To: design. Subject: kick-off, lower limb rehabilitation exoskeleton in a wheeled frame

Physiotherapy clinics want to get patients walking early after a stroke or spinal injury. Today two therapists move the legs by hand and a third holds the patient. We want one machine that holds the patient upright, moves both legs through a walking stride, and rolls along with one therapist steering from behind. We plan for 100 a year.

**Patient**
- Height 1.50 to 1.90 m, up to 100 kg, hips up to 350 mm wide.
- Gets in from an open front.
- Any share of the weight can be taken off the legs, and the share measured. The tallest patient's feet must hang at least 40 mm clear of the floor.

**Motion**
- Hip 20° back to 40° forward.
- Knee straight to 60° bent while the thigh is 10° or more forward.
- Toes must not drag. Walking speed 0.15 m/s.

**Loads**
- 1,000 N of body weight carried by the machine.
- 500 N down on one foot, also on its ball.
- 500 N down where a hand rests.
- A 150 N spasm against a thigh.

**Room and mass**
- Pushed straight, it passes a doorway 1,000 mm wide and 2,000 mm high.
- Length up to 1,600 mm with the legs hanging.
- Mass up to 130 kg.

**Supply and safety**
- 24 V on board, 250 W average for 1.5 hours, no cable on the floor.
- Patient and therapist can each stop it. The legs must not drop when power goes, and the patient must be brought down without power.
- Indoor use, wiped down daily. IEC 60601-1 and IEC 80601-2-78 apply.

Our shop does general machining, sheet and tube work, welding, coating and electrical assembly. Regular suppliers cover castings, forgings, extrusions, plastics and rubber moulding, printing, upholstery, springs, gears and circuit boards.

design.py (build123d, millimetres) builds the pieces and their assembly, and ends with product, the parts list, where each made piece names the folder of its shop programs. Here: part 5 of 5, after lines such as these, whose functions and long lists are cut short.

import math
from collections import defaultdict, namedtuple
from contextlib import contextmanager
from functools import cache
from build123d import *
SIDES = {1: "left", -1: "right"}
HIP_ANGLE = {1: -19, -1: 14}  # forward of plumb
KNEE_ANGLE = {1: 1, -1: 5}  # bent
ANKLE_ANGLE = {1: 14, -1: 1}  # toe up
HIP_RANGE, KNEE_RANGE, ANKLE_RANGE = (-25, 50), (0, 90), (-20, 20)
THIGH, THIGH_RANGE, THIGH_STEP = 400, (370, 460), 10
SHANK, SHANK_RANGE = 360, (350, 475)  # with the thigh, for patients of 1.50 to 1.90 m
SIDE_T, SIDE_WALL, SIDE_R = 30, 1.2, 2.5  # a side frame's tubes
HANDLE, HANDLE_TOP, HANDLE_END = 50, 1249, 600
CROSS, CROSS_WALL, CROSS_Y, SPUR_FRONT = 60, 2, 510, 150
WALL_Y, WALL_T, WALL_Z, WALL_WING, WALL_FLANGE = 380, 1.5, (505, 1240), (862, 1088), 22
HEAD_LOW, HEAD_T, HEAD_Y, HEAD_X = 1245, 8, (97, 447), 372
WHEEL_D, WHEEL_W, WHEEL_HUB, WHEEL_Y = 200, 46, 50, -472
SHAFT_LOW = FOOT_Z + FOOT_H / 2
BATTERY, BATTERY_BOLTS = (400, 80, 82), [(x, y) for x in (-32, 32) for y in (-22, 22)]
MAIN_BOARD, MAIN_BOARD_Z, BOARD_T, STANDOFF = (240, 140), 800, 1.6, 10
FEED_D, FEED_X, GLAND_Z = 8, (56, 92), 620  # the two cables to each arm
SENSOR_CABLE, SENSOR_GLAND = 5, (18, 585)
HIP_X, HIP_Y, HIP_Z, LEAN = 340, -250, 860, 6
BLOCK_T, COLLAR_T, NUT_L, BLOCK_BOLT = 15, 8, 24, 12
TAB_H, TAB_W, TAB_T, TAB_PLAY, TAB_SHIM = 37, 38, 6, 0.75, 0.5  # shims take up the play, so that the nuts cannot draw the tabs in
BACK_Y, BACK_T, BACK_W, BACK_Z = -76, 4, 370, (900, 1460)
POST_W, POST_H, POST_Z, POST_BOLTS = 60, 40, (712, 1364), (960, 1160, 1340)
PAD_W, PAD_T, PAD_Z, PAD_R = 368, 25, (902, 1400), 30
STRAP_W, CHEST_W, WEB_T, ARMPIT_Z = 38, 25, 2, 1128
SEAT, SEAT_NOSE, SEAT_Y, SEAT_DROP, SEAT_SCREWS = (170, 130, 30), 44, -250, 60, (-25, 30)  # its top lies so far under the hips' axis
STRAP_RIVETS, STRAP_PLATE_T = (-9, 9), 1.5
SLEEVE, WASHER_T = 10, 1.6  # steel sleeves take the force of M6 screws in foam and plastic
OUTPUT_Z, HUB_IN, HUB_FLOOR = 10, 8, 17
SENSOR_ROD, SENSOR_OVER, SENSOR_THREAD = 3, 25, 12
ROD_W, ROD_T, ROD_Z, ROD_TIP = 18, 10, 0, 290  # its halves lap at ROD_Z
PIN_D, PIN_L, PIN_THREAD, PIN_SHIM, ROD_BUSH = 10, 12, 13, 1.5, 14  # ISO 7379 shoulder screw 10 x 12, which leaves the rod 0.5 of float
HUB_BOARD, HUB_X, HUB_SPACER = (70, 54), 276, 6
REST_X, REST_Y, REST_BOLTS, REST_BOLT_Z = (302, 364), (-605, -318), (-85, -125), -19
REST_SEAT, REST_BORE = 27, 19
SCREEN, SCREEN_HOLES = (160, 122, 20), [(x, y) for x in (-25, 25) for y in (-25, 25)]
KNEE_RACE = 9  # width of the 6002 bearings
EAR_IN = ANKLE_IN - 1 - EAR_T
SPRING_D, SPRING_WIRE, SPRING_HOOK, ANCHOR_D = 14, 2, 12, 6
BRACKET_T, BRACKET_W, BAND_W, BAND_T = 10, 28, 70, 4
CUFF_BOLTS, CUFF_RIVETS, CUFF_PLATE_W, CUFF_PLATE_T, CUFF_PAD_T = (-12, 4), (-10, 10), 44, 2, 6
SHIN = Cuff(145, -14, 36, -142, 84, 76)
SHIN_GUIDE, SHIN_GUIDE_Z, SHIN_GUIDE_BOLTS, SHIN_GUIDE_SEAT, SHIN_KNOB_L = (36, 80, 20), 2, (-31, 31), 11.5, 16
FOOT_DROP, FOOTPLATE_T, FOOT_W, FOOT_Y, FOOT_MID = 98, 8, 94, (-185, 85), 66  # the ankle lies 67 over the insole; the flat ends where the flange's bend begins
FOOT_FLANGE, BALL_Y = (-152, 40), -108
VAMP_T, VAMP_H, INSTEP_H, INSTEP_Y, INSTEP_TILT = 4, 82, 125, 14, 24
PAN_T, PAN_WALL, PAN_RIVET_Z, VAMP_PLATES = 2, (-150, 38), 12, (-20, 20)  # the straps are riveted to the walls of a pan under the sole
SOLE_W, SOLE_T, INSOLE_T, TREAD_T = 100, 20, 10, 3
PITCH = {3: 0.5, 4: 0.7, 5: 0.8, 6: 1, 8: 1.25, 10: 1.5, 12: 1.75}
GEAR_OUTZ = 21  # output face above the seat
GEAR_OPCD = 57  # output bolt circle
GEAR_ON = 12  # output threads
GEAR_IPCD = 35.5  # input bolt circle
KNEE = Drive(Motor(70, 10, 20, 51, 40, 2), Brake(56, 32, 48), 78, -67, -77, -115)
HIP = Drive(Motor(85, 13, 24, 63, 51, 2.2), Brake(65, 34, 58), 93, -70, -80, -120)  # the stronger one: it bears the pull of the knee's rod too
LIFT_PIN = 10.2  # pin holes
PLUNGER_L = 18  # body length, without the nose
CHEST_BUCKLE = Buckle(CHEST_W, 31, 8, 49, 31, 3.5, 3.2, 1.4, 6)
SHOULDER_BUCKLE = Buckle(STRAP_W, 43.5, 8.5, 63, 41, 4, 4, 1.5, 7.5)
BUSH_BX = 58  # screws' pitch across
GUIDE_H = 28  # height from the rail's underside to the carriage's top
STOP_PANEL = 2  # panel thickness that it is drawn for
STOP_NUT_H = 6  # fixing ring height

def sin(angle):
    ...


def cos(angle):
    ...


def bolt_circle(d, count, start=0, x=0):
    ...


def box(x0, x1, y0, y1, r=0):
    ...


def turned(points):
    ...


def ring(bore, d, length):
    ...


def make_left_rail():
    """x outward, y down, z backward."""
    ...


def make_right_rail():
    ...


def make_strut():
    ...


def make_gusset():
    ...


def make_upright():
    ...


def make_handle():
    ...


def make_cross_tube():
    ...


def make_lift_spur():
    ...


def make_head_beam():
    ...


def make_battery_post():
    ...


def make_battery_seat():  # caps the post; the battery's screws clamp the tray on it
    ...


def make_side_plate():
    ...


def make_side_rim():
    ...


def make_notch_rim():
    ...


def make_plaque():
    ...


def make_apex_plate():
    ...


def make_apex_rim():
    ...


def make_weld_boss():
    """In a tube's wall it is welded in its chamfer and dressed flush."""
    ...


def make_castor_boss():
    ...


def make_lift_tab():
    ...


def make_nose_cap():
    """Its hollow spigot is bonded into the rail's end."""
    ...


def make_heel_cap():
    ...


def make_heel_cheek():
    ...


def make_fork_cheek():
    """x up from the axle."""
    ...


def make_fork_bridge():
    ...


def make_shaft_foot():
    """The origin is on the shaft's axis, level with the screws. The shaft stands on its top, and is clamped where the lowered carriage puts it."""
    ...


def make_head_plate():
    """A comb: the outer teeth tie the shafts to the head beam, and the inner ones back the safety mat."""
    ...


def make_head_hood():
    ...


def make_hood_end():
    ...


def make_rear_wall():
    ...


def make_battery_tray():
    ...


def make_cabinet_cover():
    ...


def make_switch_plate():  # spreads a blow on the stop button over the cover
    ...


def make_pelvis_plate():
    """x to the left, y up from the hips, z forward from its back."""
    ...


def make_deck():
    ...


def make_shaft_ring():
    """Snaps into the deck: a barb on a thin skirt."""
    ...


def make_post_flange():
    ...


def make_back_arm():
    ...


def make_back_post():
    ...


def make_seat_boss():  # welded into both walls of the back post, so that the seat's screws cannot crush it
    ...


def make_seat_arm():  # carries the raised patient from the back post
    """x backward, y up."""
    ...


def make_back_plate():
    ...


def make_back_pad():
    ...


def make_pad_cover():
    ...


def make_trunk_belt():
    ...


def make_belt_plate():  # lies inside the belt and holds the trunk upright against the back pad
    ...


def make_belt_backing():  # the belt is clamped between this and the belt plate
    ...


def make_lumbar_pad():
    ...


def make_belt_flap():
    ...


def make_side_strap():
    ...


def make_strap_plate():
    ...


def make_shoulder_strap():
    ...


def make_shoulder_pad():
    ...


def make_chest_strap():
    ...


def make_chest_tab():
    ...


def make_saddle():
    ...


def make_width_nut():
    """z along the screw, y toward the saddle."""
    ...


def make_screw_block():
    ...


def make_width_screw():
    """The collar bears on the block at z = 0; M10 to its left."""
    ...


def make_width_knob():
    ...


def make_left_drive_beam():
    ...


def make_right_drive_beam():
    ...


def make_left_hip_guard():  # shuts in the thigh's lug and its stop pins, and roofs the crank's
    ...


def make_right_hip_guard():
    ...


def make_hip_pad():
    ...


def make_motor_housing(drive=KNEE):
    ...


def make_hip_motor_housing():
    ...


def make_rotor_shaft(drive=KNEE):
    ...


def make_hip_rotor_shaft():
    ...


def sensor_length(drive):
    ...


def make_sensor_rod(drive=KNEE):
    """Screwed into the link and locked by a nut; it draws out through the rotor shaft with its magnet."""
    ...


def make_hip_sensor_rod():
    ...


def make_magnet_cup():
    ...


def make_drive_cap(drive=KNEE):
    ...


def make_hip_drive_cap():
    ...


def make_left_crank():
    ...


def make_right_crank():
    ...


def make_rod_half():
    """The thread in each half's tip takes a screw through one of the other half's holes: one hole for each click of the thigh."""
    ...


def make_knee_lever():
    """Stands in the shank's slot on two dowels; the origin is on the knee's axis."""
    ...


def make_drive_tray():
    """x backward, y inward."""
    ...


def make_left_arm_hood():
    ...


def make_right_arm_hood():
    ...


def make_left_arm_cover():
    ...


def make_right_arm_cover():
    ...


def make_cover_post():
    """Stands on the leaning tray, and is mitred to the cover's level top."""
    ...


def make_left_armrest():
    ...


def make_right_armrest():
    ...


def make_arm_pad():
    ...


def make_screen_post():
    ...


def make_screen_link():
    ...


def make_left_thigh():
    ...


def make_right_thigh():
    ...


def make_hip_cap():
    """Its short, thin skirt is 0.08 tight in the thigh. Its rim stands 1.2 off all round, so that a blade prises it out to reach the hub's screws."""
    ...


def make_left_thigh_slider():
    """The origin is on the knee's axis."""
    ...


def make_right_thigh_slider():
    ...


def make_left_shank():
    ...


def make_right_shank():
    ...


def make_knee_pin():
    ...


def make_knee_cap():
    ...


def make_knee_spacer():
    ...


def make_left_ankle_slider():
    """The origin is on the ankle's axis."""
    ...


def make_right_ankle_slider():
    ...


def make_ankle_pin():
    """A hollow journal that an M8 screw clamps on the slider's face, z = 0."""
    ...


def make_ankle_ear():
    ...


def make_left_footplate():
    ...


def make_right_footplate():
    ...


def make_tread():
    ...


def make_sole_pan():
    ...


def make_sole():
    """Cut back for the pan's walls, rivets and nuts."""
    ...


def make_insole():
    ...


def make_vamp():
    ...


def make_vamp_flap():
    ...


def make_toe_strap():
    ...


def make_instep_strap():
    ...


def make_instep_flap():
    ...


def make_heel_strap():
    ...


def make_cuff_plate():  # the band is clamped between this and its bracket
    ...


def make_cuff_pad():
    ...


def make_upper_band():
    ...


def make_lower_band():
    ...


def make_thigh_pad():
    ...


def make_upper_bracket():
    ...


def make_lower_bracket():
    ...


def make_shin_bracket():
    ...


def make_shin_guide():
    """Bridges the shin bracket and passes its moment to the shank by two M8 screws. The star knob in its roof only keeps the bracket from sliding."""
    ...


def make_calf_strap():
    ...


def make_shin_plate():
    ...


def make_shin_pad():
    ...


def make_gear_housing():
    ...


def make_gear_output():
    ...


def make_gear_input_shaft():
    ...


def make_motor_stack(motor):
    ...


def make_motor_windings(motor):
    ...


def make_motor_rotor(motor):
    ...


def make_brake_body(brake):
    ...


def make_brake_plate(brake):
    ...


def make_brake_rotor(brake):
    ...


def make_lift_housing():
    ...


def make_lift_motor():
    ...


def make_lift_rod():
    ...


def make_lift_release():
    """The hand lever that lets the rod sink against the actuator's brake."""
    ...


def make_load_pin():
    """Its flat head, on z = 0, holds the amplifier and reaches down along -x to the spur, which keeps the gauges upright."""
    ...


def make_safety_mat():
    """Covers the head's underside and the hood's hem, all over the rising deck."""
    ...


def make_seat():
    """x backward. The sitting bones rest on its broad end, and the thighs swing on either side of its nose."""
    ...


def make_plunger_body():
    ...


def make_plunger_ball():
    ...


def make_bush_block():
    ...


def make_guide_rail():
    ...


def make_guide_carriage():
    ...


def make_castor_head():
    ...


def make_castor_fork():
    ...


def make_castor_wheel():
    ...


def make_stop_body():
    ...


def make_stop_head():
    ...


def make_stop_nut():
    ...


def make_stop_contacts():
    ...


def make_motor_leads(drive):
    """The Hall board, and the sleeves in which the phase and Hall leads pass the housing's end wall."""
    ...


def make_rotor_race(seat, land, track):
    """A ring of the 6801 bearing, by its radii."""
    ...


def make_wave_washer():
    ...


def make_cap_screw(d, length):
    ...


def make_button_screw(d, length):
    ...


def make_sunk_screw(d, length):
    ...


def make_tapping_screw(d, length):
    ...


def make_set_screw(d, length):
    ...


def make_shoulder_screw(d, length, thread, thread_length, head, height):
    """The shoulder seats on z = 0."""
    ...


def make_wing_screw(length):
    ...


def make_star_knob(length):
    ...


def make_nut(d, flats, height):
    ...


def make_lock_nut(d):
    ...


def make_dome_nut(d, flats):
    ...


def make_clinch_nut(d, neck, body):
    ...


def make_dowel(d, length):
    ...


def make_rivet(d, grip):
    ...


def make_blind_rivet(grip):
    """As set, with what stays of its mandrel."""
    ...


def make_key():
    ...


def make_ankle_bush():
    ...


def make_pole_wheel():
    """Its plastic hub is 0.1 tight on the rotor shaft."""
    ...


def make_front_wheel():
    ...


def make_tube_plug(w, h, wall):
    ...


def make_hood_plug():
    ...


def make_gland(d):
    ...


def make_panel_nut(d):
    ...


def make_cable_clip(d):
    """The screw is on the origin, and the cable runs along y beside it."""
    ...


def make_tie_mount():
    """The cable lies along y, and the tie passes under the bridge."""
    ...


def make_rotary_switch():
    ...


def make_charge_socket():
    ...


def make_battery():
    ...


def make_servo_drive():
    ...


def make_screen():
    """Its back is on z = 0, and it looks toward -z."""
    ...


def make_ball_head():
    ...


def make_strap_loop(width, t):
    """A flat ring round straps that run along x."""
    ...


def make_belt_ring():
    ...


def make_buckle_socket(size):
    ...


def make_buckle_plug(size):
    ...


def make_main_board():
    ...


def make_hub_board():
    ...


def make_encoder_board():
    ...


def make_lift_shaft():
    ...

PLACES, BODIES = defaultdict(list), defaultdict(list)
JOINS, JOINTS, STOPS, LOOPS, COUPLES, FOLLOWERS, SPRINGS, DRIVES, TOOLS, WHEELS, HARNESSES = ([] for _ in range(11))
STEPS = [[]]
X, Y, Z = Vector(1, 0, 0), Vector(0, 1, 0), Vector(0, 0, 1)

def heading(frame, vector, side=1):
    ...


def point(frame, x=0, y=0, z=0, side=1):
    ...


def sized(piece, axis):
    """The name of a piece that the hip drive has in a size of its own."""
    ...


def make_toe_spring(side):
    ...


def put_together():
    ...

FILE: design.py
# ======== Parts list ========
MADE = [
    ("mild steel S235", "white paint", ["Left rail", "Right rail", "Strut", "Gusset", "Upright", "Handle", "Cross tube", "Lift spur", "Head beam", "Battery post", "Weld boss", "Castor boss", "Back arm", "Back post", "Seat boss"]),
    ("structural steel S355", "white paint", ["Lift tab", "Post flange", "Battery seat"]),
    ("steel DC01", "white paint", ["Side plate", "Side rim", "Notch rim", "Apex plate", "Apex rim", "Heel cap", "Heel cheek"]),
    ("aluminium 5052-H32", "black paint", ["Battery tray"]),
    ("structural steel S355", "black paint", ["Fork cheek", "Fork bridge"]),
    ("aluminium 5052-H32", "white paint", ["Head hood", "Hood end", "Deck", "Left arm cover", "Right arm cover", "Head plate", "Rear wall"]),
    ("ABS V0", "white plastic", ["Cabinet cover"]),
    ("PA12", "white paint", ["Nose cap", "Left arm hood", "Right arm hood"]),
    ("aluminium 6061-T6", "white paint", ["Cover post", "Back plate"]),
    ("PA12", "black paint", ["Drive cap", "Hip drive cap", "Left hip guard", "Right hip guard"]),
    ("ABS", "black paint", ["Left armrest", "Right armrest"]),
    ("aluminium 6061-T6", "black anodised", ["Shaft foot", "Pelvis plate", "Saddle", "Seat arm", "Motor housing", "Hip motor housing", "Screen post", "Screen link", "Width knob", "Upper bracket", "Lower bracket", "Shin bracket"]),
    ("aluminium 6061-T6", "aluminium", ["Hip cap", "Magnet cup"]),
    ("aluminium 7075-T6", "black anodised", ["Left drive beam", "Right drive beam", "Drive tray", "Belt plate", "Left crank", "Right crank", "Rod half", "Knee lever", "Left thigh", "Right thigh", "Left thigh slider", "Right thigh slider", "Left shank", "Right shank", "Shin guide", "Left ankle slider", "Right ankle slider", "Ankle ear"]),
    ("aluminium 5052-H32", "black anodised", ["Left footplate", "Right footplate", "Sole pan"]),
    ("aluminium 5052-H32", "aluminium", ["Shin plate", "Switch plate", "Cuff plate", "Belt backing", "Strap plate"]),
    ("aluminium 5052-H32", "#8a8070 paint", ["Plaque"]),
    ("stainless steel 304", "stainless steel", ["Sensor rod", "Hip sensor rod"]),
    ("stainless steel 303", "stainless steel", ["Rotor shaft", "Hip rotor shaft", "Width screw", "Knee pin", "Knee cap", "Knee spacer", "Ankle pin"]),
    ("phosphor bronze", "bronze", ["Width nut", "Screw block"]),
    ("acetal (POM)", "black plastic", ["Shaft ring"]),
    ("rubber", "black rubber", ["Tread"]),
    ("foam", "black foam", ["Sole", "Arm pad", "Back pad", "Lumbar pad"]),
    ("foam", "#b0b5b3 foam", ["Hip pad", "Cuff pad"]),
    ("foam", "#e3d3b0 foam", ["Insole"]),
    ("fabric", "black fabric", ["Vamp", "Vamp flap"]),
    ("fabric", "#b0b5b3 fabric", ["Pad cover", "Trunk belt", "Belt flap", "Shoulder strap", "Side strap", "Shoulder pad", "Chest strap", "Chest tab",
                                  "Toe strap", "Instep strap", "Instep flap", "Heel strap", "Upper band", "Lower band", "Thigh pad", "Calf strap", "Shin pad"]),
    ("FR4", "green plastic", ["Main board", "Hub board", "Encoder board"]),
]
STANDARDS = {"Screw": ("ISO4762", "blackened steel"), "Black screw": ("ISO7380", "blackened steel"), "Button screw": ("ISO7380", "stainless steel"),
             "Sunk screw": ("ISO10642", "blackened steel"), "Set screw": ("ISO4026", "stainless steel"), "Tapping screw": ("TAPPING", "zinc steel")}
REDUCER = "strain wave reducer, hollow unit 25, 160 to 1, 67 N m, bore 29, with output pilot"
MOTOR = "frameless brushless motor kit 70 mm, wound for 24 V, 0.75 N m, with Hall sensors and sleeved leads"
BRAKE = "spring-applied brake 1 N m, 24 V, bore 8, 56 x 32, flange"
HIP_REDUCER = "strain wave reducer, hollow unit 25, high-torque series, 160 to 1, 87 N m, peak 229, bore 29, with output pilot"
HIP_MOTOR = "frameless brushless motor kit 85 mm, wound for 24 V, 1.4 N m, with Hall sensors and sleeved leads"
HIP_BRAKE = "spring-applied holding brake 2 N m, 24 V, bore 8, 65 x 34, flange"
ACTUATOR = "electric linear actuator for patient lifts 24 V, 4000 N, 10 mm/s, stroke 325, self-locking, push only, with safety nut, end switches, potentiometer and manual lowering"
GUIDE = "profile rail and carriage 15, standard, 140 long, 11.4 kN"
WHEEL = "spoked wheel 200 x 46, rubber tread, roller bearing, bore 10"
CASTOR = "swivel castor, stem or bolt hole 125 x 32, M12 x 25, brake, 100 kg"
STOP_BUTTON = "emergency stop button 22 mm, 40 mm head, twist release, 2 NC"
PLUNGER = "ball plunger M8 x 18, socket, steel, 15 to 30 N"
BUCKLE = "side-release buckle {} mm, acetal, black"
CENTRE = [(0, 0)]


def square(pitch):
    return bolt_circle(pitch * math.sqrt(2), 4, 45)


def threads(d, spots, start, end, male=False, pitch=None):
    return [{"male": male, "d": d, "pitch": pitch or PITCH[d], "from": [x, y, start], "to": [x, y, end]} for x, y in spots]


def bought(name, material, finish, grams, tapped=None):
    return {"bought": name, "material": material, "finish": finish, "grams": grams, **({"threads": tapped} if tapped else {})}


def reducer(name, axis):
    return {sized("Reducer housing", axis): bought(name, "alloy steel", "blackened steel", 1428),
            sized("Reducer output", axis): bought(name, "bearing steel", "steel", 420, threads(4, bolt_circle(GEAR_OPCD, GEAR_ON), GEAR_OUTZ, GEAR_OUTZ - 6)),
            sized("Reducer input", axis): bought(name, "alloy steel", "steel", 200, threads(3, bolt_circle(GEAR_IPCD, 6), -33.5, -29))}


BOUGHT = {
    **reducer(REDUCER, "knee"),
    **reducer(HIP_REDUCER, "hip"),
    "Motor stack": bought(MOTOR, "laminated silicon steel", "steel", 89),
    "Motor windings": bought(MOTOR, "copper, potted", "copper", 103),
    "Motor rotor": bought(MOTOR, "steel ring with neodymium magnets", "nickel", 72),
    "Motor leads": bought(MOTOR, "copper wire in ptfe, glass-epoxy board", "green", 4),
    "Brake body": bought(BRAKE, "mild steel S235", "zinc steel", 305),
    "Brake plate": bought(BRAKE, "mild steel S235", "grey steel", 51),
    "Brake disc": bought(BRAKE, "steel hub, aluminium disc with linings", "black", 25),
    "Hip motor stack": bought(HIP_MOTOR, "laminated silicon steel", "steel", 164),
    "Hip motor windings": bought(HIP_MOTOR, "copper, potted", "copper", 168),
    "Hip motor rotor": bought(HIP_MOTOR, "steel ring with neodymium magnets", "nickel", 120),
    "Hip motor leads": bought(HIP_MOTOR, "copper wire in ptfe, glass-epoxy board", "green", 4),
    "Hip brake body": bought(HIP_BRAKE, "mild steel S235", "zinc steel", 440),
    "Hip brake plate": bought(HIP_BRAKE, "mild steel S235", "grey steel", 69),
    "Hip brake disc": bought(HIP_BRAKE, "steel hub, aluminium disc with linings", "black", 32),
    "Wave washer": {**bought("wave spring washer for bearing 6801, 20.6 x 17.2 x 0.3, free height 2, 30 N", "spring steel", "steel", 0.24), "flexible": True},
    "Rotor bearing outer": {"bought": "BEARING 6801"},
    "Rotor bearing inner": {"bought": "BEARING 6801"},
    "Knee bearing outer": {"bought": "BEARING 6002"},
    "Knee bearing inner": {"bought": "BEARING 6002"},
    "Knee shim": bought("shim ring 15 x 19 x 1", "steel", "steel", 0.8),
    "Brake key": bought("parallel key DIN 6885 A 2 x 2 x 8", "steel", "steel", 0.2),
    "Pole wheel": bought("encoder pole wheel 30 mm, 16 poles, bore 8", "ferrite in PA6", "dark grey plastic", 18),
    "Sensor magnet": {"bought": "MAGNET 6x2.5"},
    "Servo drive": bought("brushless servo drive 24 V, 15 A, 30 A peak, CANopen, with a brake output on its own supply pin", "aluminium", "dark grey paint", 90),
    "Armrest sleeve": bought("steel distance tube 6.4 x 10 x 27", "steel", "zinc steel", 10),
    "Post sleeve": bought("steel distance tube 6.4 x 10 x 62", "steel", "zinc steel", 22),
    "Pad sleeve": bought("steel distance tube 6.4 x 10 x 26", "steel", "zinc steel", 9.5),
    "Sensor bush": bought("plain bush 3 x 4.5 x 3, plastic", "filled pa6 with solid lubricant", "dark grey plastic", 0.04),
    "Washer M6": {"bought": "ISO7089 M6", "finish": "blackened steel"},
    "Large washer M6": {"bought": "ISO7093 M6", "finish": "blackened steel"},
    "Washer M10": {"bought": "ISO7089 M10", "finish": "blackened steel"},
    "Nut M3": {"bought": "ISO4032 M3"},
    "Plunger body": bought(PLUNGER, "mild steel", "blackened steel", 5.4, threads(8, CENTRE, -PLUNGER_L, 0, True)),
    "Plunger ball": bought(PLUNGER, "hardened steel", "steel", 0.37),
    "Board spacer": bought("spacer sleeve 3.2 x 6 x 6", "PA6", "white plastic", 0.15),
    "Rod bush": bought("sintered bush 10 x 14 x 10", "sintered bronze", "bronze", 5),
    "Rod shim": bought("shim ring 10 x 16 x 1.5", "steel", "steel", 1.4),
    "Ankle bush": bought("flanged plain bush 18 x 20 x 6, flange 26, plastic", "filled pa6 with solid lubricant", "dark grey plastic", 0.8),
    "Rod pin": bought("shoulder screw 10 x 12, M8, ISO 7379, 12.9", "alloy steel", "blackened steel", 21, threads(8, CENTRE, 0, -PIN_THREAD, True)),
    "Clevis shim": bought("shim ring 10 x 16 x 0.5", "steel", "steel", 0.5),
    "Spring anchor": bought("shoulder screw 6 x 10, M5", "stainless steel", "blackened steel", 5.4, threads(5, CENTRE, 0, -8, True)),
    "Short spring anchor": bought("shoulder screw 6 x 4, M5", "stainless steel", "blackened steel", 3.8, threads(5, CENTRE, 0, -6, True)),
    "Left toe spring": bought("tension spring 2 x 14, free length 100, 2.5 N/mm (left foot)", "spring steel", "blackened steel", 37),
    "Right toe spring": bought("tension spring 2 x 14, free length 100, 2.5 N/mm (right foot)", "spring steel", "blackened steel", 37),
    "Lift housing": bought(ACTUATOR, "aluminium and zinc", "aluminium", 1180),
    "Lift motor": bought(ACTUATOR, "steel", "black paint", 525),
    "Lift rod": bought(ACTUATOR, "stainless steel", "chrome", 925),
    "Lift release": bought(ACTUATOR, "PA6-GF30", "red plastic", 60),
    "Load pin": bought("load pin 10 x 57, 5 kN, flat head with amplifier 24 V to 0-10 V, M10 end and lead", "stainless steel", "stainless steel", 110, threads(10, CENTRE, -40, -57, True)),
    "Safety mat": bought("pressure-sensitive safety mat 746 x 282 x 9, cut to shape, on its backing, normally closed, opens at 30 N, 24 V 0.5 A", "PVC", "white plastic", 685),
    "Seat": bought("gait trainer saddle 170 x 130, padded shell with two M8 inserts, 150 kg", "PA6-GF30", "black plastic", 320, threads(8, [(x, 0) for x in SEAT_SCREWS], 0, 14)),
    "Lift shaft": bought("hardened chromed hollow shaft 30 h6 x 22 x 1005, ends plugged and tapped M10", "steel", "chrome", 2702, threads(10, CENTRE, 0, 25) + threads(10, CENTRE, HEAD_LOW - SHAFT_LOW, HEAD_LOW - SHAFT_LOW - 25)),
    "Ball bush": bought("housed linear ball bush 30, block 78 x 72 x 59.5, 1570 N", "aluminium", "aluminium", 735, threads(8, square(BUSH_BX), 0, 18)),
    "Guide rail": bought(GUIDE, "bearing steel", "steel", 203),
    "Guide carriage": bought(GUIDE, "bearing steel", "steel", 180, threads(4, square(26), GUIDE_H, GUIDE_H - 5)),
    "Front wheel": bought(WHEEL, "rubber", "black rubber", 900),
    "Wheel sleeve": bought(WHEEL, "steel", "zinc steel", 90),
    "Castor head": bought(CASTOR, "zinc steel", "zinc steel", 82, threads(12, CENTRE, 0, 25, True)),
    "Castor fork": bought(CASTOR, "zinc steel", "zinc steel", 250),
    "Castor wheel": bought(CASTOR, "rubber", "dark grey rubber", 360),
    "Handle plug": bought("ribbed tube plug 50 x 30", "LDPE", "white plastic", 8),
    "Spur plug": bought("ribbed tube plug 60 x 60", "LDPE", "white plastic", 18),
    "Post plug": bought("ribbed tube plug 60 x 40", "LDPE", "white plastic", 12),
    "Hood plug": bought("hole plug 60", "LDPE", "white plastic", 11),
    "Clinch nut M4": {"bought": "CLINCH M4"},
    "Clinch nut M5": {"bought": "CLINCH M5"},
    "Clinch standoff": {"bought": "STANDOFF M3x10"},
    "Battery": bought("lithium battery pack 24 V 20 Ah with protection, thermistor and 40 A fuse", "ABS", "black plastic", 4200, threads(5, BATTERY_BOLTS, 0, 10)),
    "Gland": bought("cable gland M16 x 1.5 for 8 mm cable", "PA6", "black plastic", 7, threads(16, CENTRE, 0, -9, True, 1.5)),
    "Sensor gland": bought("cable gland M16 x 1.5 for 5 mm cable", "PA6", "black plastic", 7, threads(16, CENTRE, 0, -9, True, 1.5)),
    "Gland nut": bought("gland lock nut M16 x 1.5", "PA6", "black plastic", 1.3, threads(16, CENTRE, 0, 5, False, 1.5)),
    "Tie mount": bought("self-adhesive cable tie mount 12.5 x 12.5", "PA6", "black plastic", 0.3),
    "Feed clip": bought("P-clip 8 x 12, rubber lined", "steel", "black rubber", 6),
    "Stop button body": bought(STOP_BUTTON, "PA6", "yellow plastic", 14, threads(22, CENTRE, -13, -0.5, True, 1.5)),
    "Stop button head": bought(STOP_BUTTON, "PA6", "red plastic", 14),
    "Stop button nut": bought(STOP_BUTTON, "PA6", "grey plastic", 4, threads(22, CENTRE, -STOP_PANEL - STOP_NUT_H, -STOP_PANEL, False, 1.5)),
    "Stop button contacts": bought(STOP_BUTTON, "PA6", "grey plastic", 28),
    "Main switch": bought("rotary battery switch 22 mm, 32 V 30 A", "PA6", "black plastic", 35, threads(22, CENTRE, 0, -14, True, 1.5)),
    "Lift switch": bought("selector switch 22 mm, 3 positions, spring return to the middle, 24 V 3 A", "PA6", "black plastic", 30, threads(22, CENTRE, 0, -14, True, 1.5)),
    "Charge socket": bought("charging socket 22 mm, 3 poles, 30 V 5 A", "zinc", "nickel", 30, threads(22, CENTRE, 0, -14, True, 1.5)),
    "Panel nut": bought("panel nut M22 x 1.5", "PA6", "black plastic", 1.8, threads(22, CENTRE, 0, 5, False, 1.5)),
    "Screen": bought("7 inch touch panel computer 24 V 8 W with CAN", "ABS", "black plastic", 420, threads(4, SCREEN_HOLES, 0, -8)),
    "Ball head": bought("friction ball head with 50 mm plate", "aluminium", "black paint", 110, [{"male": False, "d": 6, "pitch": 1, "from": [-6, 0, 0], "to": [6, 0, 0]}]),
    "Star knob": bought("star knob 32, M6x16 stud, DIN 6336", "PA6", "black plastic", 13, threads(6, CENTRE, 0, -SHIN_KNOB_L, True)),
    "Wing screw M6x25": bought("wing screw M6 x 25", "steel", "black plastic", 11, threads(6, CENTRE, 0, -25, True)),
    "Strap loop": bought("strap loop 70 mm", "acetal (POM)", "dark grey plastic", 5),
    "Strap slider": bought("strap slider 38 mm", "acetal (POM)", "grey plastic", 2.5),
    "Belt ring": bought("flat webbing ring 90 mm", "acetal (POM)", "dark grey plastic", 4),
    **{f"Buckle {half} {width}": bought(BUCKLE.format(width), "acetal (POM)", "black plastic", grams)
       for half, width, grams in (("socket", CHEST_W, 3.2), ("plug", CHEST_W, 2.8), ("socket", STRAP_W, 6.4), ("plug", STRAP_W, 5.6))},
    "Cuff rivet": {"bought": "RIVET 4x16"},
    "Strap rivet": {"bought": "RIVET 4x7.5"},
    "Sandal rivet": {"bought": "RIVET 4x7.5", "finish": "blackened steel"},
    "Wall rivet": {**bought("blind rivet 4 x 6, dome, aluminium, grip 1 to 3", "aluminium AlMg3.5", "aluminium", 0.58), "set": True},
    "Shin stud M4": {"bought": "STUD M4x20"},
    "Shin stud M6": {"bought": "STUD M6x22"},
    "Dome nut M4": {"bought": "DIN1587 M4", "finish": "blackened steel"},
    "Dome nut M6": {"bought": "DIN1587 M6", "finish": "stainless steel"},
    "Lock nut M6": {"bought": "ISO7040 M6"},
    "Lock nut M8": {"bought": "ISO7040 M8"},
    "Lock nut M10": {"bought": "ISO7040 M10"},
}


def parts_list():
    pieces = {name: {"folder": name.lower().replace(" ", "_"), "material": material, "finish": finish} for material, finish, names in MADE for name in names}
    for name in PLACES:
        kind, _, size = name.rpartition(" ")
        if kind in STANDARDS and size[-1].isdigit():
            pieces[name] = {"bought": f"{STANDARDS[kind][0]} {size}", "finish": STANDARDS[kind][1]}
        elif kind == "Dowel":
            d, length = map(int, size.split("x"))
            pieces[name] = bought(f"hardened dowel pin {d} m6 x {length}, steel, ISO 8734", "hardened steel, 60 HRC", "ground steel", round(0.00617 * d * d * length, 1))
    pieces["Sandal plate"] = {**pieces["Strap plate"], "finish": "black anodised"}
    pieces["Width screw"]["threads"] = threads(10, CENTRE, -85, -COLLAR_T - 4, True)
    for rod, drive in (("Sensor rod", KNEE), ("Hip sensor rod", HIP)):
        pieces[rod]["threads"] = threads(SENSOR_ROD, CENTRE, sensor_length(drive) - SENSOR_THREAD, sensor_length(drive), True)
    pieces["Width nut"]["threads"] = threads(10, CENTRE, 0, NUT_L)
    for link in ("Left crank", "Right crank", "Left thigh", "Right thigh"):
        pieces[link]["threads"] = threads(SENSOR_ROD, CENTRE, OUTPUT_Z + 2, HUB_FLOOR)
    return pieces | BOUGHT


def copies(name, piece):
    return [place * piece for place in PLACES[name]]


def leg_pose(ahead, drop):
    """Hip, knee and ankle angles that bring the ankle so far ahead of and below the hip, with the foot as level as its stops allow."""
    reach = math.hypot(ahead, drop)
    hip = math.degrees(math.atan2(ahead, drop) + math.acos((THIGH**2 + reach**2 - SHANK**2) / (2 * THIGH * reach)))
    knee = math.degrees(math.acos((reach**2 - THIGH**2 - SHANK**2) / (2 * THIGH * SHANK)))
    return hip, knee, max(ANKLE_RANGE[0] + 1, min(knee - hip, ANKLE_RANGE[1] - 1))

def session():
    """The lift raises the patient for a high step with each leg, then sets him down. He walks two strides: the standing foot stays on its spot, and the frame rolls on."""
    step, drop = 240, 750
    gait = [(step / 2 - step * k / 6, drop) for k in range(7)] + [(-75, 732), (-10, 720), (60, 705), (120, 705), (140, 726)]  # the ankle's way through one stride
    floor = (drop + FOOT_DROP) * cos(LEAN) + EAR_IN * sin(LEAN) + TREAD_T - HIP_Z

    def legs(ankles):
        move = {}
        for (side, name), ankle in zip(SIDES.items(), ankles):
            angles = zip(("hip", "knee", "ankle"), leg_pose(*ankle), (HIP_ANGLE, KNEE_ANGLE, ANKLE_ANGLE))
            move |= {f"{name} {axis}": round(angle - pose[side], 2) for axis, angle, pose in angles} | {f"{name} thigh length": 0}
        return move

    def walk(k):
        return legs([gait[(k + 6) % len(gait)], gait[k % len(gait)]])

    high, straight = (140, 600), (-80, 755)
    return [{"move": {"lift": 100}, "seconds": 1}, {"move": legs([high, straight]), "seconds": 0.9}, {"move": legs([straight, high]), "seconds": 0.9},
            {"move": walk(0), "seconds": 0.7}, {"move": {"lift": round(floor + 1, 1)}, "seconds": 1},
            *({"move": walk(k) | {"roll": step * k / 6}, "seconds": 0.22, "steady": True} for k in range(1, 2 * len(gait) + 1))]


if __name__ == "__main__":
    put_together()
    assembly = Compound(children=[
        *copies("Left rail", make_left_rail()),  # Left rail
        *copies("Right rail", make_right_rail()),  # Right rail
        *copies("Strut", make_strut()),  # Strut
        *copies("Gusset", make_gusset()),  # Gusset
        *copies("Upright", make_upright()),  # Upright
        *copies("Handle", make_handle()),  # Handle
        *copies("Cross tube", make_cross_tube()),  # Cross tube
        *copies("Lift spur", make_lift_spur()),  # Lift spur
        *copies("Head beam", make_head_beam()),  # Head beam
        *copies("Battery post", make_battery_post()),  # Battery post
        *copies("Battery seat", make_battery_seat()),  # Battery seat
        *copies("Weld boss", make_weld_boss()),  # Weld boss
        *copies("Castor boss", make_castor_boss()),  # Castor boss
        *copies("Back arm", make_back_arm()),  # Back arm
        *copies("Back post", make_back_post()),  # Back post
        *copies("Seat boss", make_seat_boss()),  # Seat boss
        *copies("Seat arm", make_seat_arm()),  # Seat arm
        *copies("Lift tab", make_lift_tab()),  # Lift tab
        *copies("Post flange", make_post_flange()),  # Post flange
        *copies("Side plate", make_side_plate()),  # Side plate
        *copies("Side rim", make_side_rim()),  # Side rim
        *copies("Notch rim", make_notch_rim()),  # Notch rim
        *copies("Apex plate", make_apex_plate()),  # Apex plate
        *copies("Apex rim", make_apex_rim()),  # Apex rim
        *copies("Heel cap", make_heel_cap()),  # Heel cap
        *copies("Heel cheek", make_heel_cheek()),  # Heel cheek
        *copies("Rear wall", make_rear_wall()),  # Rear wall
        *copies("Battery tray", make_battery_tray()),  # Battery tray
        *copies("Fork cheek", make_fork_cheek()),  # Fork cheek
        *copies("Fork bridge", make_fork_bridge()),  # Fork bridge
        *copies("Head hood", make_head_hood()),  # Head hood
        *copies("Hood end", make_hood_end()),  # Hood end
        *copies("Deck", make_deck()),  # Deck
        *copies("Left arm cover", make_left_arm_cover()),  # Left arm cover
        *copies("Right arm cover", make_right_arm_cover()),  # Right arm cover
        *copies("Head plate", make_head_plate()),  # Head plate
        *copies("Cabinet cover", make_cabinet_cover()),  # Cabinet cover
        *copies("Nose cap", make_nose_cap()),  # Nose cap
        *copies("Left arm hood", make_left_arm_hood()),  # Left arm hood
        *copies("Right arm hood", make_right_arm_hood()),  # Right arm hood
        *copies("Cover post", make_cover_post()),  # Cover post
        *copies("Back plate", make_back_plate()),  # Back plate
        *copies("Drive cap", make_drive_cap()),  # Drive cap
        *copies("Hip drive cap", make_hip_drive_cap()),  # Hip drive cap
        *copies("Left hip guard", make_left_hip_guard()),  # Left hip guard
        *copies("Right hip guard", make_right_hip_guard()),  # Right hip guard
        *copies("Left armrest", make_left_armrest()),  # Left armrest
        *copies("Right armrest", make_right_armrest()),  # Right armrest
        *copies("Shaft foot", make_shaft_foot()),  # Shaft foot
        *copies("Pelvis plate", make_pelvis_plate()),  # Pelvis plate
        *copies("Saddle", make_saddle()),  # Saddle
        *copies("Motor housing", make_motor_housing()),  # Motor housing
        *copies("Hip motor housing", make_hip_motor_housing()),  # Hip motor housing
        *copies("Screen post", make_screen_post()),  # Screen post
        *copies("Screen link", make_screen_link()),  # Screen link
        *copies("Width knob", make_width_knob()),  # Width knob
        *copies("Upper bracket", make_upper_bracket()),  # Upper bracket
        *copies("Lower bracket", make_lower_bracket()),  # Lower bracket
        *copies("Shin bracket", make_shin_bracket()),  # Shin bracket
        *copies("Shin guide", make_shin_guide()),  # Shin guide
        *copies("Hip cap", make_hip_cap()),  # Hip cap
        *copies("Magnet cup", make_magnet_cup()),  # Magnet cup
        *copies("Left drive beam", make_left_drive_beam()),  # Left drive beam
        *copies("Right drive beam", make_right_drive_beam()),  # Right drive beam
        *copies("Drive tray", make_drive_tray()),  # Drive tray
        *copies("Belt plate", make_belt_plate()),  # Belt plate
        *copies("Left crank", make_left_crank()),  # Left crank
        *copies("Right crank", make_right_crank()),  # Right crank
        *copies("Rod half", make_rod_half()),  # Rod half
        *copies("Knee lever", make_knee_lever()),  # Knee lever
        *copies("Left thigh", make_left_thigh()),  # Left thigh
        *copies("Right thigh", make_right_thigh()),  # Right thigh
        *copies("Left thigh slider", make_left_thigh_slider()),  # Left thigh slider
        *copies("Right thigh slider", make_right_thigh_slider()),  # Right thigh slider
        *copies("Left shank", make_left_shank()),  # Left shank
        *copies("Right shank", make_right_shank()),  # Right shank
        *copies("Left ankle slider", make_left_ankle_slider()),  # Left ankle slider
        *copies("Right ankle slider", make_right_ankle_slider()),  # Right ankle slider
        *copies("Ankle ear", make_ankle_ear()),  # Ankle ear
        *copies("Left footplate", make_left_footplate()),  # Left footplate
        *copies("Right footplate", make_right_footplate()),  # Right footplate
        *copies("Sole pan", make_sole_pan()),  # Sole pan
        *copies("Shin plate", make_shin_plate()),  # Shin plate
        *copies("Switch plate", make_switch_plate()),  # Switch plate
        *copies("Cuff plate", make_cuff_plate()),  # Cuff plate
        *copies("Belt backing", make_belt_backing()),  # Belt backing
        *copies("Strap plate", make_strap_plate()),  # Strap plate
        *copies("Sandal plate", make_strap_plate()),  # Sandal plate
        *copies("Plaque", make_plaque()),  # Plaque
        *copies("Rotor shaft", make_rotor_shaft()),  # Rotor shaft
        *copies("Hip rotor shaft", make_hip_rotor_shaft()),  # Hip rotor shaft
        *copies("Sensor rod", make_sensor_rod()),  # Sensor rod
        *copies("Hip sensor rod", make_hip_sensor_rod()),  # Hip sensor rod
        *copies("Width screw", make_width_screw()),  # Width screw
        *copies("Knee pin", make_knee_pin()),  # Knee pin
        *copies("Knee cap", make_knee_cap()),  # Knee cap
        *copies("Knee spacer", make_knee_spacer()),  # Knee spacer
        *copies("Ankle pin", make_ankle_pin()),  # Ankle pin
        *copies("Width nut", make_width_nut()),  # Width nut
        *copies("Screw block", make_screw_block()),  # Screw block
        *copies("Shaft ring", make_shaft_ring()),  # Shaft ring
        *copies("Tread", make_tread()),  # Tread
        *copies("Sole", make_sole()),  # Sole
        *copies("Arm pad", make_arm_pad()),  # Arm pad
        *copies("Back pad", make_back_pad()),  # Back pad
        *copies("Lumbar pad", make_lumbar_pad()),  # Lumbar pad
        *copies("Hip pad", make_hip_pad()),  # Hip pad
        *copies("Cuff pad", make_cuff_pad()),  # Cuff pad
        *copies("Insole", make_insole()),  # Insole
        *copies("Vamp", make_vamp()),  # Vamp
        *copies("Vamp flap", make_vamp_flap()),  # Vamp flap
        *copies("Pad cover", make_pad_cover()),  # Pad cover
        *copies("Trunk belt", make_trunk_belt()),  # Trunk belt
        *copies("Belt flap", make_belt_flap()),  # Belt flap
        *copies("Shoulder strap", make_shoulder_strap()),  # Shoulder strap
        *copies("Side strap", make_side_strap()),  # Side strap
        *copies("Shoulder pad", make_shoulder_pad()),  # Shoulder pad
        *copies("Chest strap", make_chest_strap()),  # Chest strap
        *copies("Chest tab", make_chest_tab()),  # Chest tab
        *copies("Toe strap", make_toe_strap()),  # Toe strap
        *copies("Instep strap", make_instep_strap()),  # Instep strap
        *copies("Instep flap", make_instep_flap()),  # Instep flap
        *copies("Heel strap", make_heel_strap()),  # Heel strap
        *copies("Upper band", make_upper_band()),  # Upper band
        *copies("Lower band", make_lower_band()),  # Lower band
        *copies("Thigh pad", make_thigh_pad()),  # Thigh pad
        *copies("Calf strap", make_calf_strap()),  # Calf strap
        *copies("Shin pad", make_shin_pad()),  # Shin pad
        *copies("Main board", make_main_board()),  # Main board
        *copies("Hub board", make_hub_board()),  # Hub board
        *copies("Encoder board", make_encoder_board()),  # Encoder board
        *copies("Reducer housing", make_gear_housing()),  # Reducer housing
        *copies("Hip reducer housing", make_gear_housing()),  # Hip reducer housing
        *copies("Reducer output", make_gear_output()),  # Reducer output
        *copies("Hip reducer output", make_gear_output()),  # Hip reducer output
        *copies("Reducer input", make_gear_input_shaft()),  # Reducer input
        *copies("Hip reducer input", make_gear_input_shaft()),  # Hip reducer input
        *copies("Motor stack", make_motor_stack(KNEE.motor)),  # Motor stack
        *copies("Hip motor stack", make_motor_stack(HIP.motor)),  # Hip motor stack
        *copies("Motor windings", make_motor_windings(KNEE.motor)),  # Motor windings
        *copies("Hip motor windings", make_motor_windings(HIP.motor)),  # Hip motor windings
        *copies("Motor rotor", make_motor_rotor(KNEE.motor)),  # Motor rotor
        *copies("Hip motor rotor", make_motor_rotor(HIP.motor)),  # Hip motor rotor
        *copies("Motor leads", make_motor_leads(KNEE)),  # Motor leads
        *copies("Hip motor leads", make_motor_leads(HIP)),  # Hip motor leads
        *copies("Brake body", make_brake_body(KNEE.brake)),  # Brake body
        *copies("Hip brake body", make_brake_body(HIP.brake)),  # Hip brake body
        *copies("Brake plate", make_brake_plate(KNEE.brake)),  # Brake plate
        *copies("Hip brake plate", make_brake_plate(HIP.brake)),  # Hip brake plate
        *copies("Brake disc", make_brake_rotor(KNEE.brake)),  # Brake disc
        *copies("Hip brake disc", make_brake_rotor(HIP.brake)),  # Hip brake disc
        *copies("Rotor bearing outer", make_rotor_race(10.5, 7.65, 8.15)),  # Rotor bearing outer
        *copies("Rotor bearing inner", make_rotor_race(6, 7.45, 8.1)),  # Rotor bearing inner
        *copies("Wave washer", make_wave_washer()),  # Wave washer
        *copies("Knee bearing outer", ring(20.8, 32, KNEE_RACE)),  # Knee bearing outer
        *copies("Knee bearing inner", ring(15, 20.4, KNEE_RACE)),  # Knee bearing inner
        *copies("Knee shim", ring(15.1, 19, 1)),  # Knee shim
        *copies("Brake key", make_key()),  # Brake key
        *copies("Pole wheel", make_pole_wheel()),  # Pole wheel
        *copies("Sensor magnet", ring(0, 6, 2.5)),  # Sensor magnet
        *copies("Servo drive", make_servo_drive()),  # Servo drive
        *copies("Armrest sleeve", ring(6.4, SLEEVE, REST_SEAT)),  # Armrest sleeve
        *copies("Post sleeve", ring(6.4, SLEEVE, REST_X[1] - REST_X[0])),  # Post sleeve
        *copies("Pad sleeve", ring(6.4, SLEEVE, PAD_T + 1)),  # Pad sleeve
        *copies("Sensor bush", ring(3.05, 4.56, 3)),  # Sensor bush
        *copies("Washer M6", ring(6.4, 12, WASHER_T)),  # Washer M6
        *copies("Large washer M6", ring(6.4, 18, WASHER_T)),  # Large washer M6
        *copies("Washer M10", ring(10.5, 20, 2)),  # Washer M10
        *copies("Nut M3", make_nut(3, 5.5, 2.4)),  # Nut M3
        *copies("Board spacer", ring(3.2, 6, HUB_SPACER)),  # Board spacer
        *copies("Plunger body", make_plunger_body()),  # Plunger body
        *copies("Plunger ball", make_plunger_ball()),  # Plunger ball
        *copies("Rod bush", ring(PIN_D + 0.04, ROD_BUSH, ROD_T)),  # Rod bush
        *copies("Rod shim", ring(PIN_D + 0.1, 16, PIN_SHIM)),  # Rod shim
        *copies("Clevis shim", ring(LIFT_PIN, 16, TAB_SHIM)),  # Clevis shim
        *copies("Ankle bush", make_ankle_bush()),  # Ankle bush
        *copies("Rod pin", make_shoulder_screw(PIN_D, PIN_L, 8, PIN_THREAD, 16, 7)),  # Rod pin
        *copies("Spring anchor", make_shoulder_screw(ANCHOR_D, 10, 5, 8, 10, 4)),  # Spring anchor
        *copies("Short spring anchor", make_shoulder_screw(ANCHOR_D, 4, 5, 6, 10, 4)),  # Short spring anchor
        *copies("Left toe spring", make_toe_spring(1)),  # Left toe spring
        *copies("Right toe spring", make_toe_spring(-1)),  # Right toe spring
        *copies("Lift housing", make_lift_housing()),  # Lift housing
        *copies("Lift motor", make_lift_motor()),  # Lift motor
        *copies("Lift rod", make_lift_rod()),  # Lift rod
        *copies("Lift release", make_lift_release()),  # Lift release
        *copies("Load pin", make_load_pin()),  # Load pin
        *copies("Safety mat", make_safety_mat()),  # Safety mat
        *copies("Seat", make_seat()),  # Seat
        *copies("Lift shaft", make_lift_shaft()),  # Lift shaft
        *copies("Ball bush", make_bush_block()),  # Ball bush
        *copies("Guide rail", make_guide_rail()),  # Guide rail
        *copies("Guide carriage", make_guide_carriage()),  # Guide carriage
        *copies("Front wheel", make_front_wheel()),  # Front wheel
        *copies("Wheel sleeve", turned(box(5.1, 10, -WHEEL_HUB / 2, WHEEL_HUB / 2))),  # Wheel sleeve
        *copies("Castor head", make_castor_head()),  # Castor head
        *copies("Castor fork", make_castor_fork()),  # Castor fork
        *copies("Castor wheel", make_castor_wheel()),  # Castor wheel
        *copies("Handle plug", make_tube_plug(HANDLE, SIDE_T, SIDE_WALL)),  # Handle plug
        *copies("Spur plug", make_tube_plug(CROSS, CROSS, CROSS_WALL)),  # Spur plug
        *copies("Post plug", make_tube_plug(POST_H, POST_W, 2)),  # Post plug
        *copies("Hood plug", make_hood_plug()),  # Hood plug
        *copies("Clinch nut M4", make_clinch_nut(4, 5.4, 7.9)),  # Clinch nut M4
        *copies("Clinch nut M5", make_clinch_nut(5, 6.4, 8.7)),  # Clinch nut M5
        *copies("Clinch standoff", ring(3, 4.2, STANDOFF)),  # Clinch standoff
        *copies("Battery", make_battery()),  # Battery
        *copies("Gland", make_gland(FEED_D)),  # Gland
        *copies("Sensor gland", make_gland(SENSOR_CABLE)),  # Sensor gland
        *copies("Gland nut", make_panel_nut(16)),  # Gland nut
        *copies("Tie mount", make_tie_mount()),  # Tie mount
        *copies("Feed clip", make_cable_clip(FEED_D)),  # Feed clip
        *copies("Stop button body", make_stop_body()),  # Stop button body
        *copies("Stop button head", make_stop_head()),  # Stop button head
        *copies("Stop button nut", make_stop_nut()),  # Stop button nut
        *copies("Stop button contacts", make_stop_contacts()),  # Stop button contacts
        *copies("Main switch", make_rotary_switch()),  # Main switch
        *copies("Lift switch", make_rotary_switch()),  # Lift switch
        *copies("Charge socket", make_charge_socket()),  # Charge socket
        *copies("Panel nut", make_panel_nut(22)),  # Panel nut
        *copies("Screen", make_screen()),  # Screen
        *copies("Ball head", make_ball_head()),  # Ball head
        *copies("Star knob", make_star_knob(SHIN_KNOB_L)),  # Star knob
        *copies("Wing screw M6x25", make_wing_screw(25)),  # Wing screw M6x25
        *copies("Strap loop", make_strap_loop(BAND_W, 2 * BAND_T + 0.4)),  # Strap loop
        *copies("Strap slider", make_strap_loop(STRAP_W, WEB_T + 0.2)),  # Strap slider
        *copies("Belt ring", make_belt_ring()),  # Belt ring
        *copies("Buckle socket 25", make_buckle_socket(CHEST_BUCKLE)),  # Buckle socket 25
        *copies("Buckle plug 25", make_buckle_plug(CHEST_BUCKLE)),  # Buckle plug 25
        *copies("Buckle socket 38", make_buckle_socket(SHOULDER_BUCKLE)),  # Buckle socket 38
        *copies("Buckle plug 38", make_buckle_plug(SHOULDER_BUCKLE)),  # Buckle plug 38
        *copies("Cuff rivet", make_rivet(4, BRACKET_T + BAND_T + CUFF_PLATE_T)),  # Cuff rivet
        *copies("Strap rivet", make_rivet(4, BACK_T + WEB_T + STRAP_PLATE_T)),  # Strap rivet
        *copies("Sandal rivet", make_rivet(4, PAN_T + VAMP_T + STRAP_PLATE_T)),  # Sandal rivet
        *copies("Wall rivet", make_blind_rivet(WALL_T + SIDE_WALL)),  # Wall rivet
        *copies("Shin stud M4", ring(0, 4, 20)),  # Shin stud M4
        *copies("Shin stud M6", ring(0, 6, 22)),  # Shin stud M6
        *copies("Dome nut M4", make_dome_nut(4, 7)),  # Dome nut M4
        *copies("Dome nut M6", make_dome_nut(6, 10)),  # Dome nut M6
        *copies("Lock nut M6", make_lock_nut(6)),  # Lock nut M6
        *copies("Lock nut M8", make_lock_nut(8)),  # Lock nut M8
        *copies("Lock nut M10", make_lock_nut(10)),  # Lock nut M10
        *copies("Black screw M6x30", make_button_screw(6, 30)),  # Black screw M6x30
        *copies("Black screw M8x16", make_button_screw(8, 16)),  # Black screw M8x16
        *copies("Black screw M8x30", make_button_screw(8, 30)),  # Black screw M8x30
        *copies("Button screw M4x6", make_button_screw(4, 6)),  # Button screw M4x6
        *copies("Button screw M4x10", make_button_screw(4, 10)),  # Button screw M4x10
        *copies("Button screw M5x10", make_button_screw(5, 10)),  # Button screw M5x10
        *copies("Button screw M5x12", make_button_screw(5, 12)),  # Button screw M5x12
        *copies("Button screw M6x16", make_button_screw(6, 16)),  # Button screw M6x16
        *copies("Button screw M6x30", make_button_screw(6, 30)),  # Button screw M6x30
        *copies("Button screw M6x45", make_button_screw(6, 45)),  # Button screw M6x45
        *copies("Button screw M8x20", make_button_screw(8, 20)),  # Button screw M8x20
        *copies("Button screw M8x30", make_button_screw(8, 30)),  # Button screw M8x30
        *copies("Button screw M10x70", make_button_screw(10, 70)),  # Button screw M10x70
        *copies("Dowel 6x24", make_dowel(6, 24)),  # Dowel 6x24
        *copies("Dowel 6x30", make_dowel(6, 30)),  # Dowel 6x30
        *copies("Dowel 6x70", make_dowel(6, 70)),  # Dowel 6x70
        *copies("Dowel 8x28", make_dowel(8, 28)),  # Dowel 8x28
        *copies("Dowel 8x70", make_dowel(8, 70)),  # Dowel 8x70
        *copies("Dowel 10x60", make_dowel(10, 60)),  # Dowel 10x60
        *copies("Screw M3x8", make_cap_screw(3, 8)),  # Screw M3x8
        *copies("Screw M3x12", make_cap_screw(3, 12)),  # Screw M3x12
        *copies("Screw M3x14", make_cap_screw(3, 14)),  # Screw M3x14
        *copies("Screw M3x20", make_cap_screw(3, 20)),  # Screw M3x20
        *copies("Screw M3x40", make_cap_screw(3, 40)),  # Screw M3x40
        *copies("Screw M4x12", make_cap_screw(4, 12)),  # Screw M4x12
        *copies("Screw M4x16", make_cap_screw(4, 16)),  # Screw M4x16
        *copies("Screw M4x20", make_cap_screw(4, 20)),  # Screw M4x20
        *copies("Screw M5x20", make_cap_screw(5, 20)),  # Screw M5x20
        *copies("Screw M5x25", make_cap_screw(5, 25)),  # Screw M5x25
        *copies("Screw M6x20", make_cap_screw(6, 20)),  # Screw M6x20
        *copies("Screw M6x45", make_cap_screw(6, 45)),  # Screw M6x45
        *copies("Screw M6x75", make_cap_screw(6, 75)),  # Screw M6x75
        *copies("Screw M8x25", make_cap_screw(8, 25)),  # Screw M8x25
        *copies("Screw M8x30", make_cap_screw(8, 30)),  # Screw M8x30
        *copies("Screw M8x40", make_cap_screw(8, 40)),  # Screw M8x40
        *copies("Screw M8x55", make_cap_screw(8, 55)),  # Screw M8x55
        *copies("Screw M10x30", make_cap_screw(10, 30)),  # Screw M10x30
        *copies("Screw M10x60", make_cap_screw(10, 60)),  # Screw M10x60
        *copies("Set screw M4x6", make_set_screw(4, 6)),  # Set screw M4x6
        *copies("Set screw M6x25", make_set_screw(6, 25)),  # Set screw M6x25
        *copies("Set screw M8x20", make_set_screw(8, 20)),  # Set screw M8x20
        *copies("Sunk screw M5x16", make_sunk_screw(5, 16)),  # Sunk screw M5x16
        *copies("Tapping screw 2.2x6.5", make_tapping_screw(2.2, 6.5)),  # Tapping screw 2.2x6.5
        *copies("Tapping screw 4.2x19", make_tapping_screw(4.2, 19)),  # Tapping screw 4.2x19
    ])
    product = {
        "name": "Lower limb rehabilitation exoskeleton",
        "yearly": 100,
        "pieces": parts_list(),
        "bodies": BODIES,
        "joins": JOINS,
        "joints": JOINTS,
        "stops": STOPS,
        "loops": LOOPS,
        "couples": COUPLES,
        "followers": FOLLOWERS,
        "springs": SPRINGS,
        "drives": DRIVES,
        "tools": TOOLS,
        "rolls": {"along": [0, -1, 0], "wheels": WHEELS},
        "harnesses": HARNESSES,
        "order": STEPS[0],
        "show": session(),
        "carries": [{"on": ["Seat-1"], "newtons": 1000}],
        "spec": {"size": [880, None, 1460], "grams": 100000, "volts": 24, "watts": 250, "run_hours": 1.5,
                 "loads": [{"on": "Left footplate-1", "newtons": 500, "way": [0, 0, -1]}, {"on": "Left armrest-1", "newtons": 500, "way": [0, 0, -1]},
                           {"on": "Right footplate-1", "newtons": 500, "way": [0, 0, -1], "at": point(PLACES["Sole"][1], y=BALL_Y)},
                           {"on": "Upper bracket-1", "newtons": 150, "way": [0, 1, 0]},
                           {"on": "Shin bracket-1", "newtons": 760, "way": heading(PLACES["Shin bracket"][0], -Z), "at": point(PLACES["Shin bracket"][0], SHIN.centre, 0, -SHIN.deep)}]},
    }
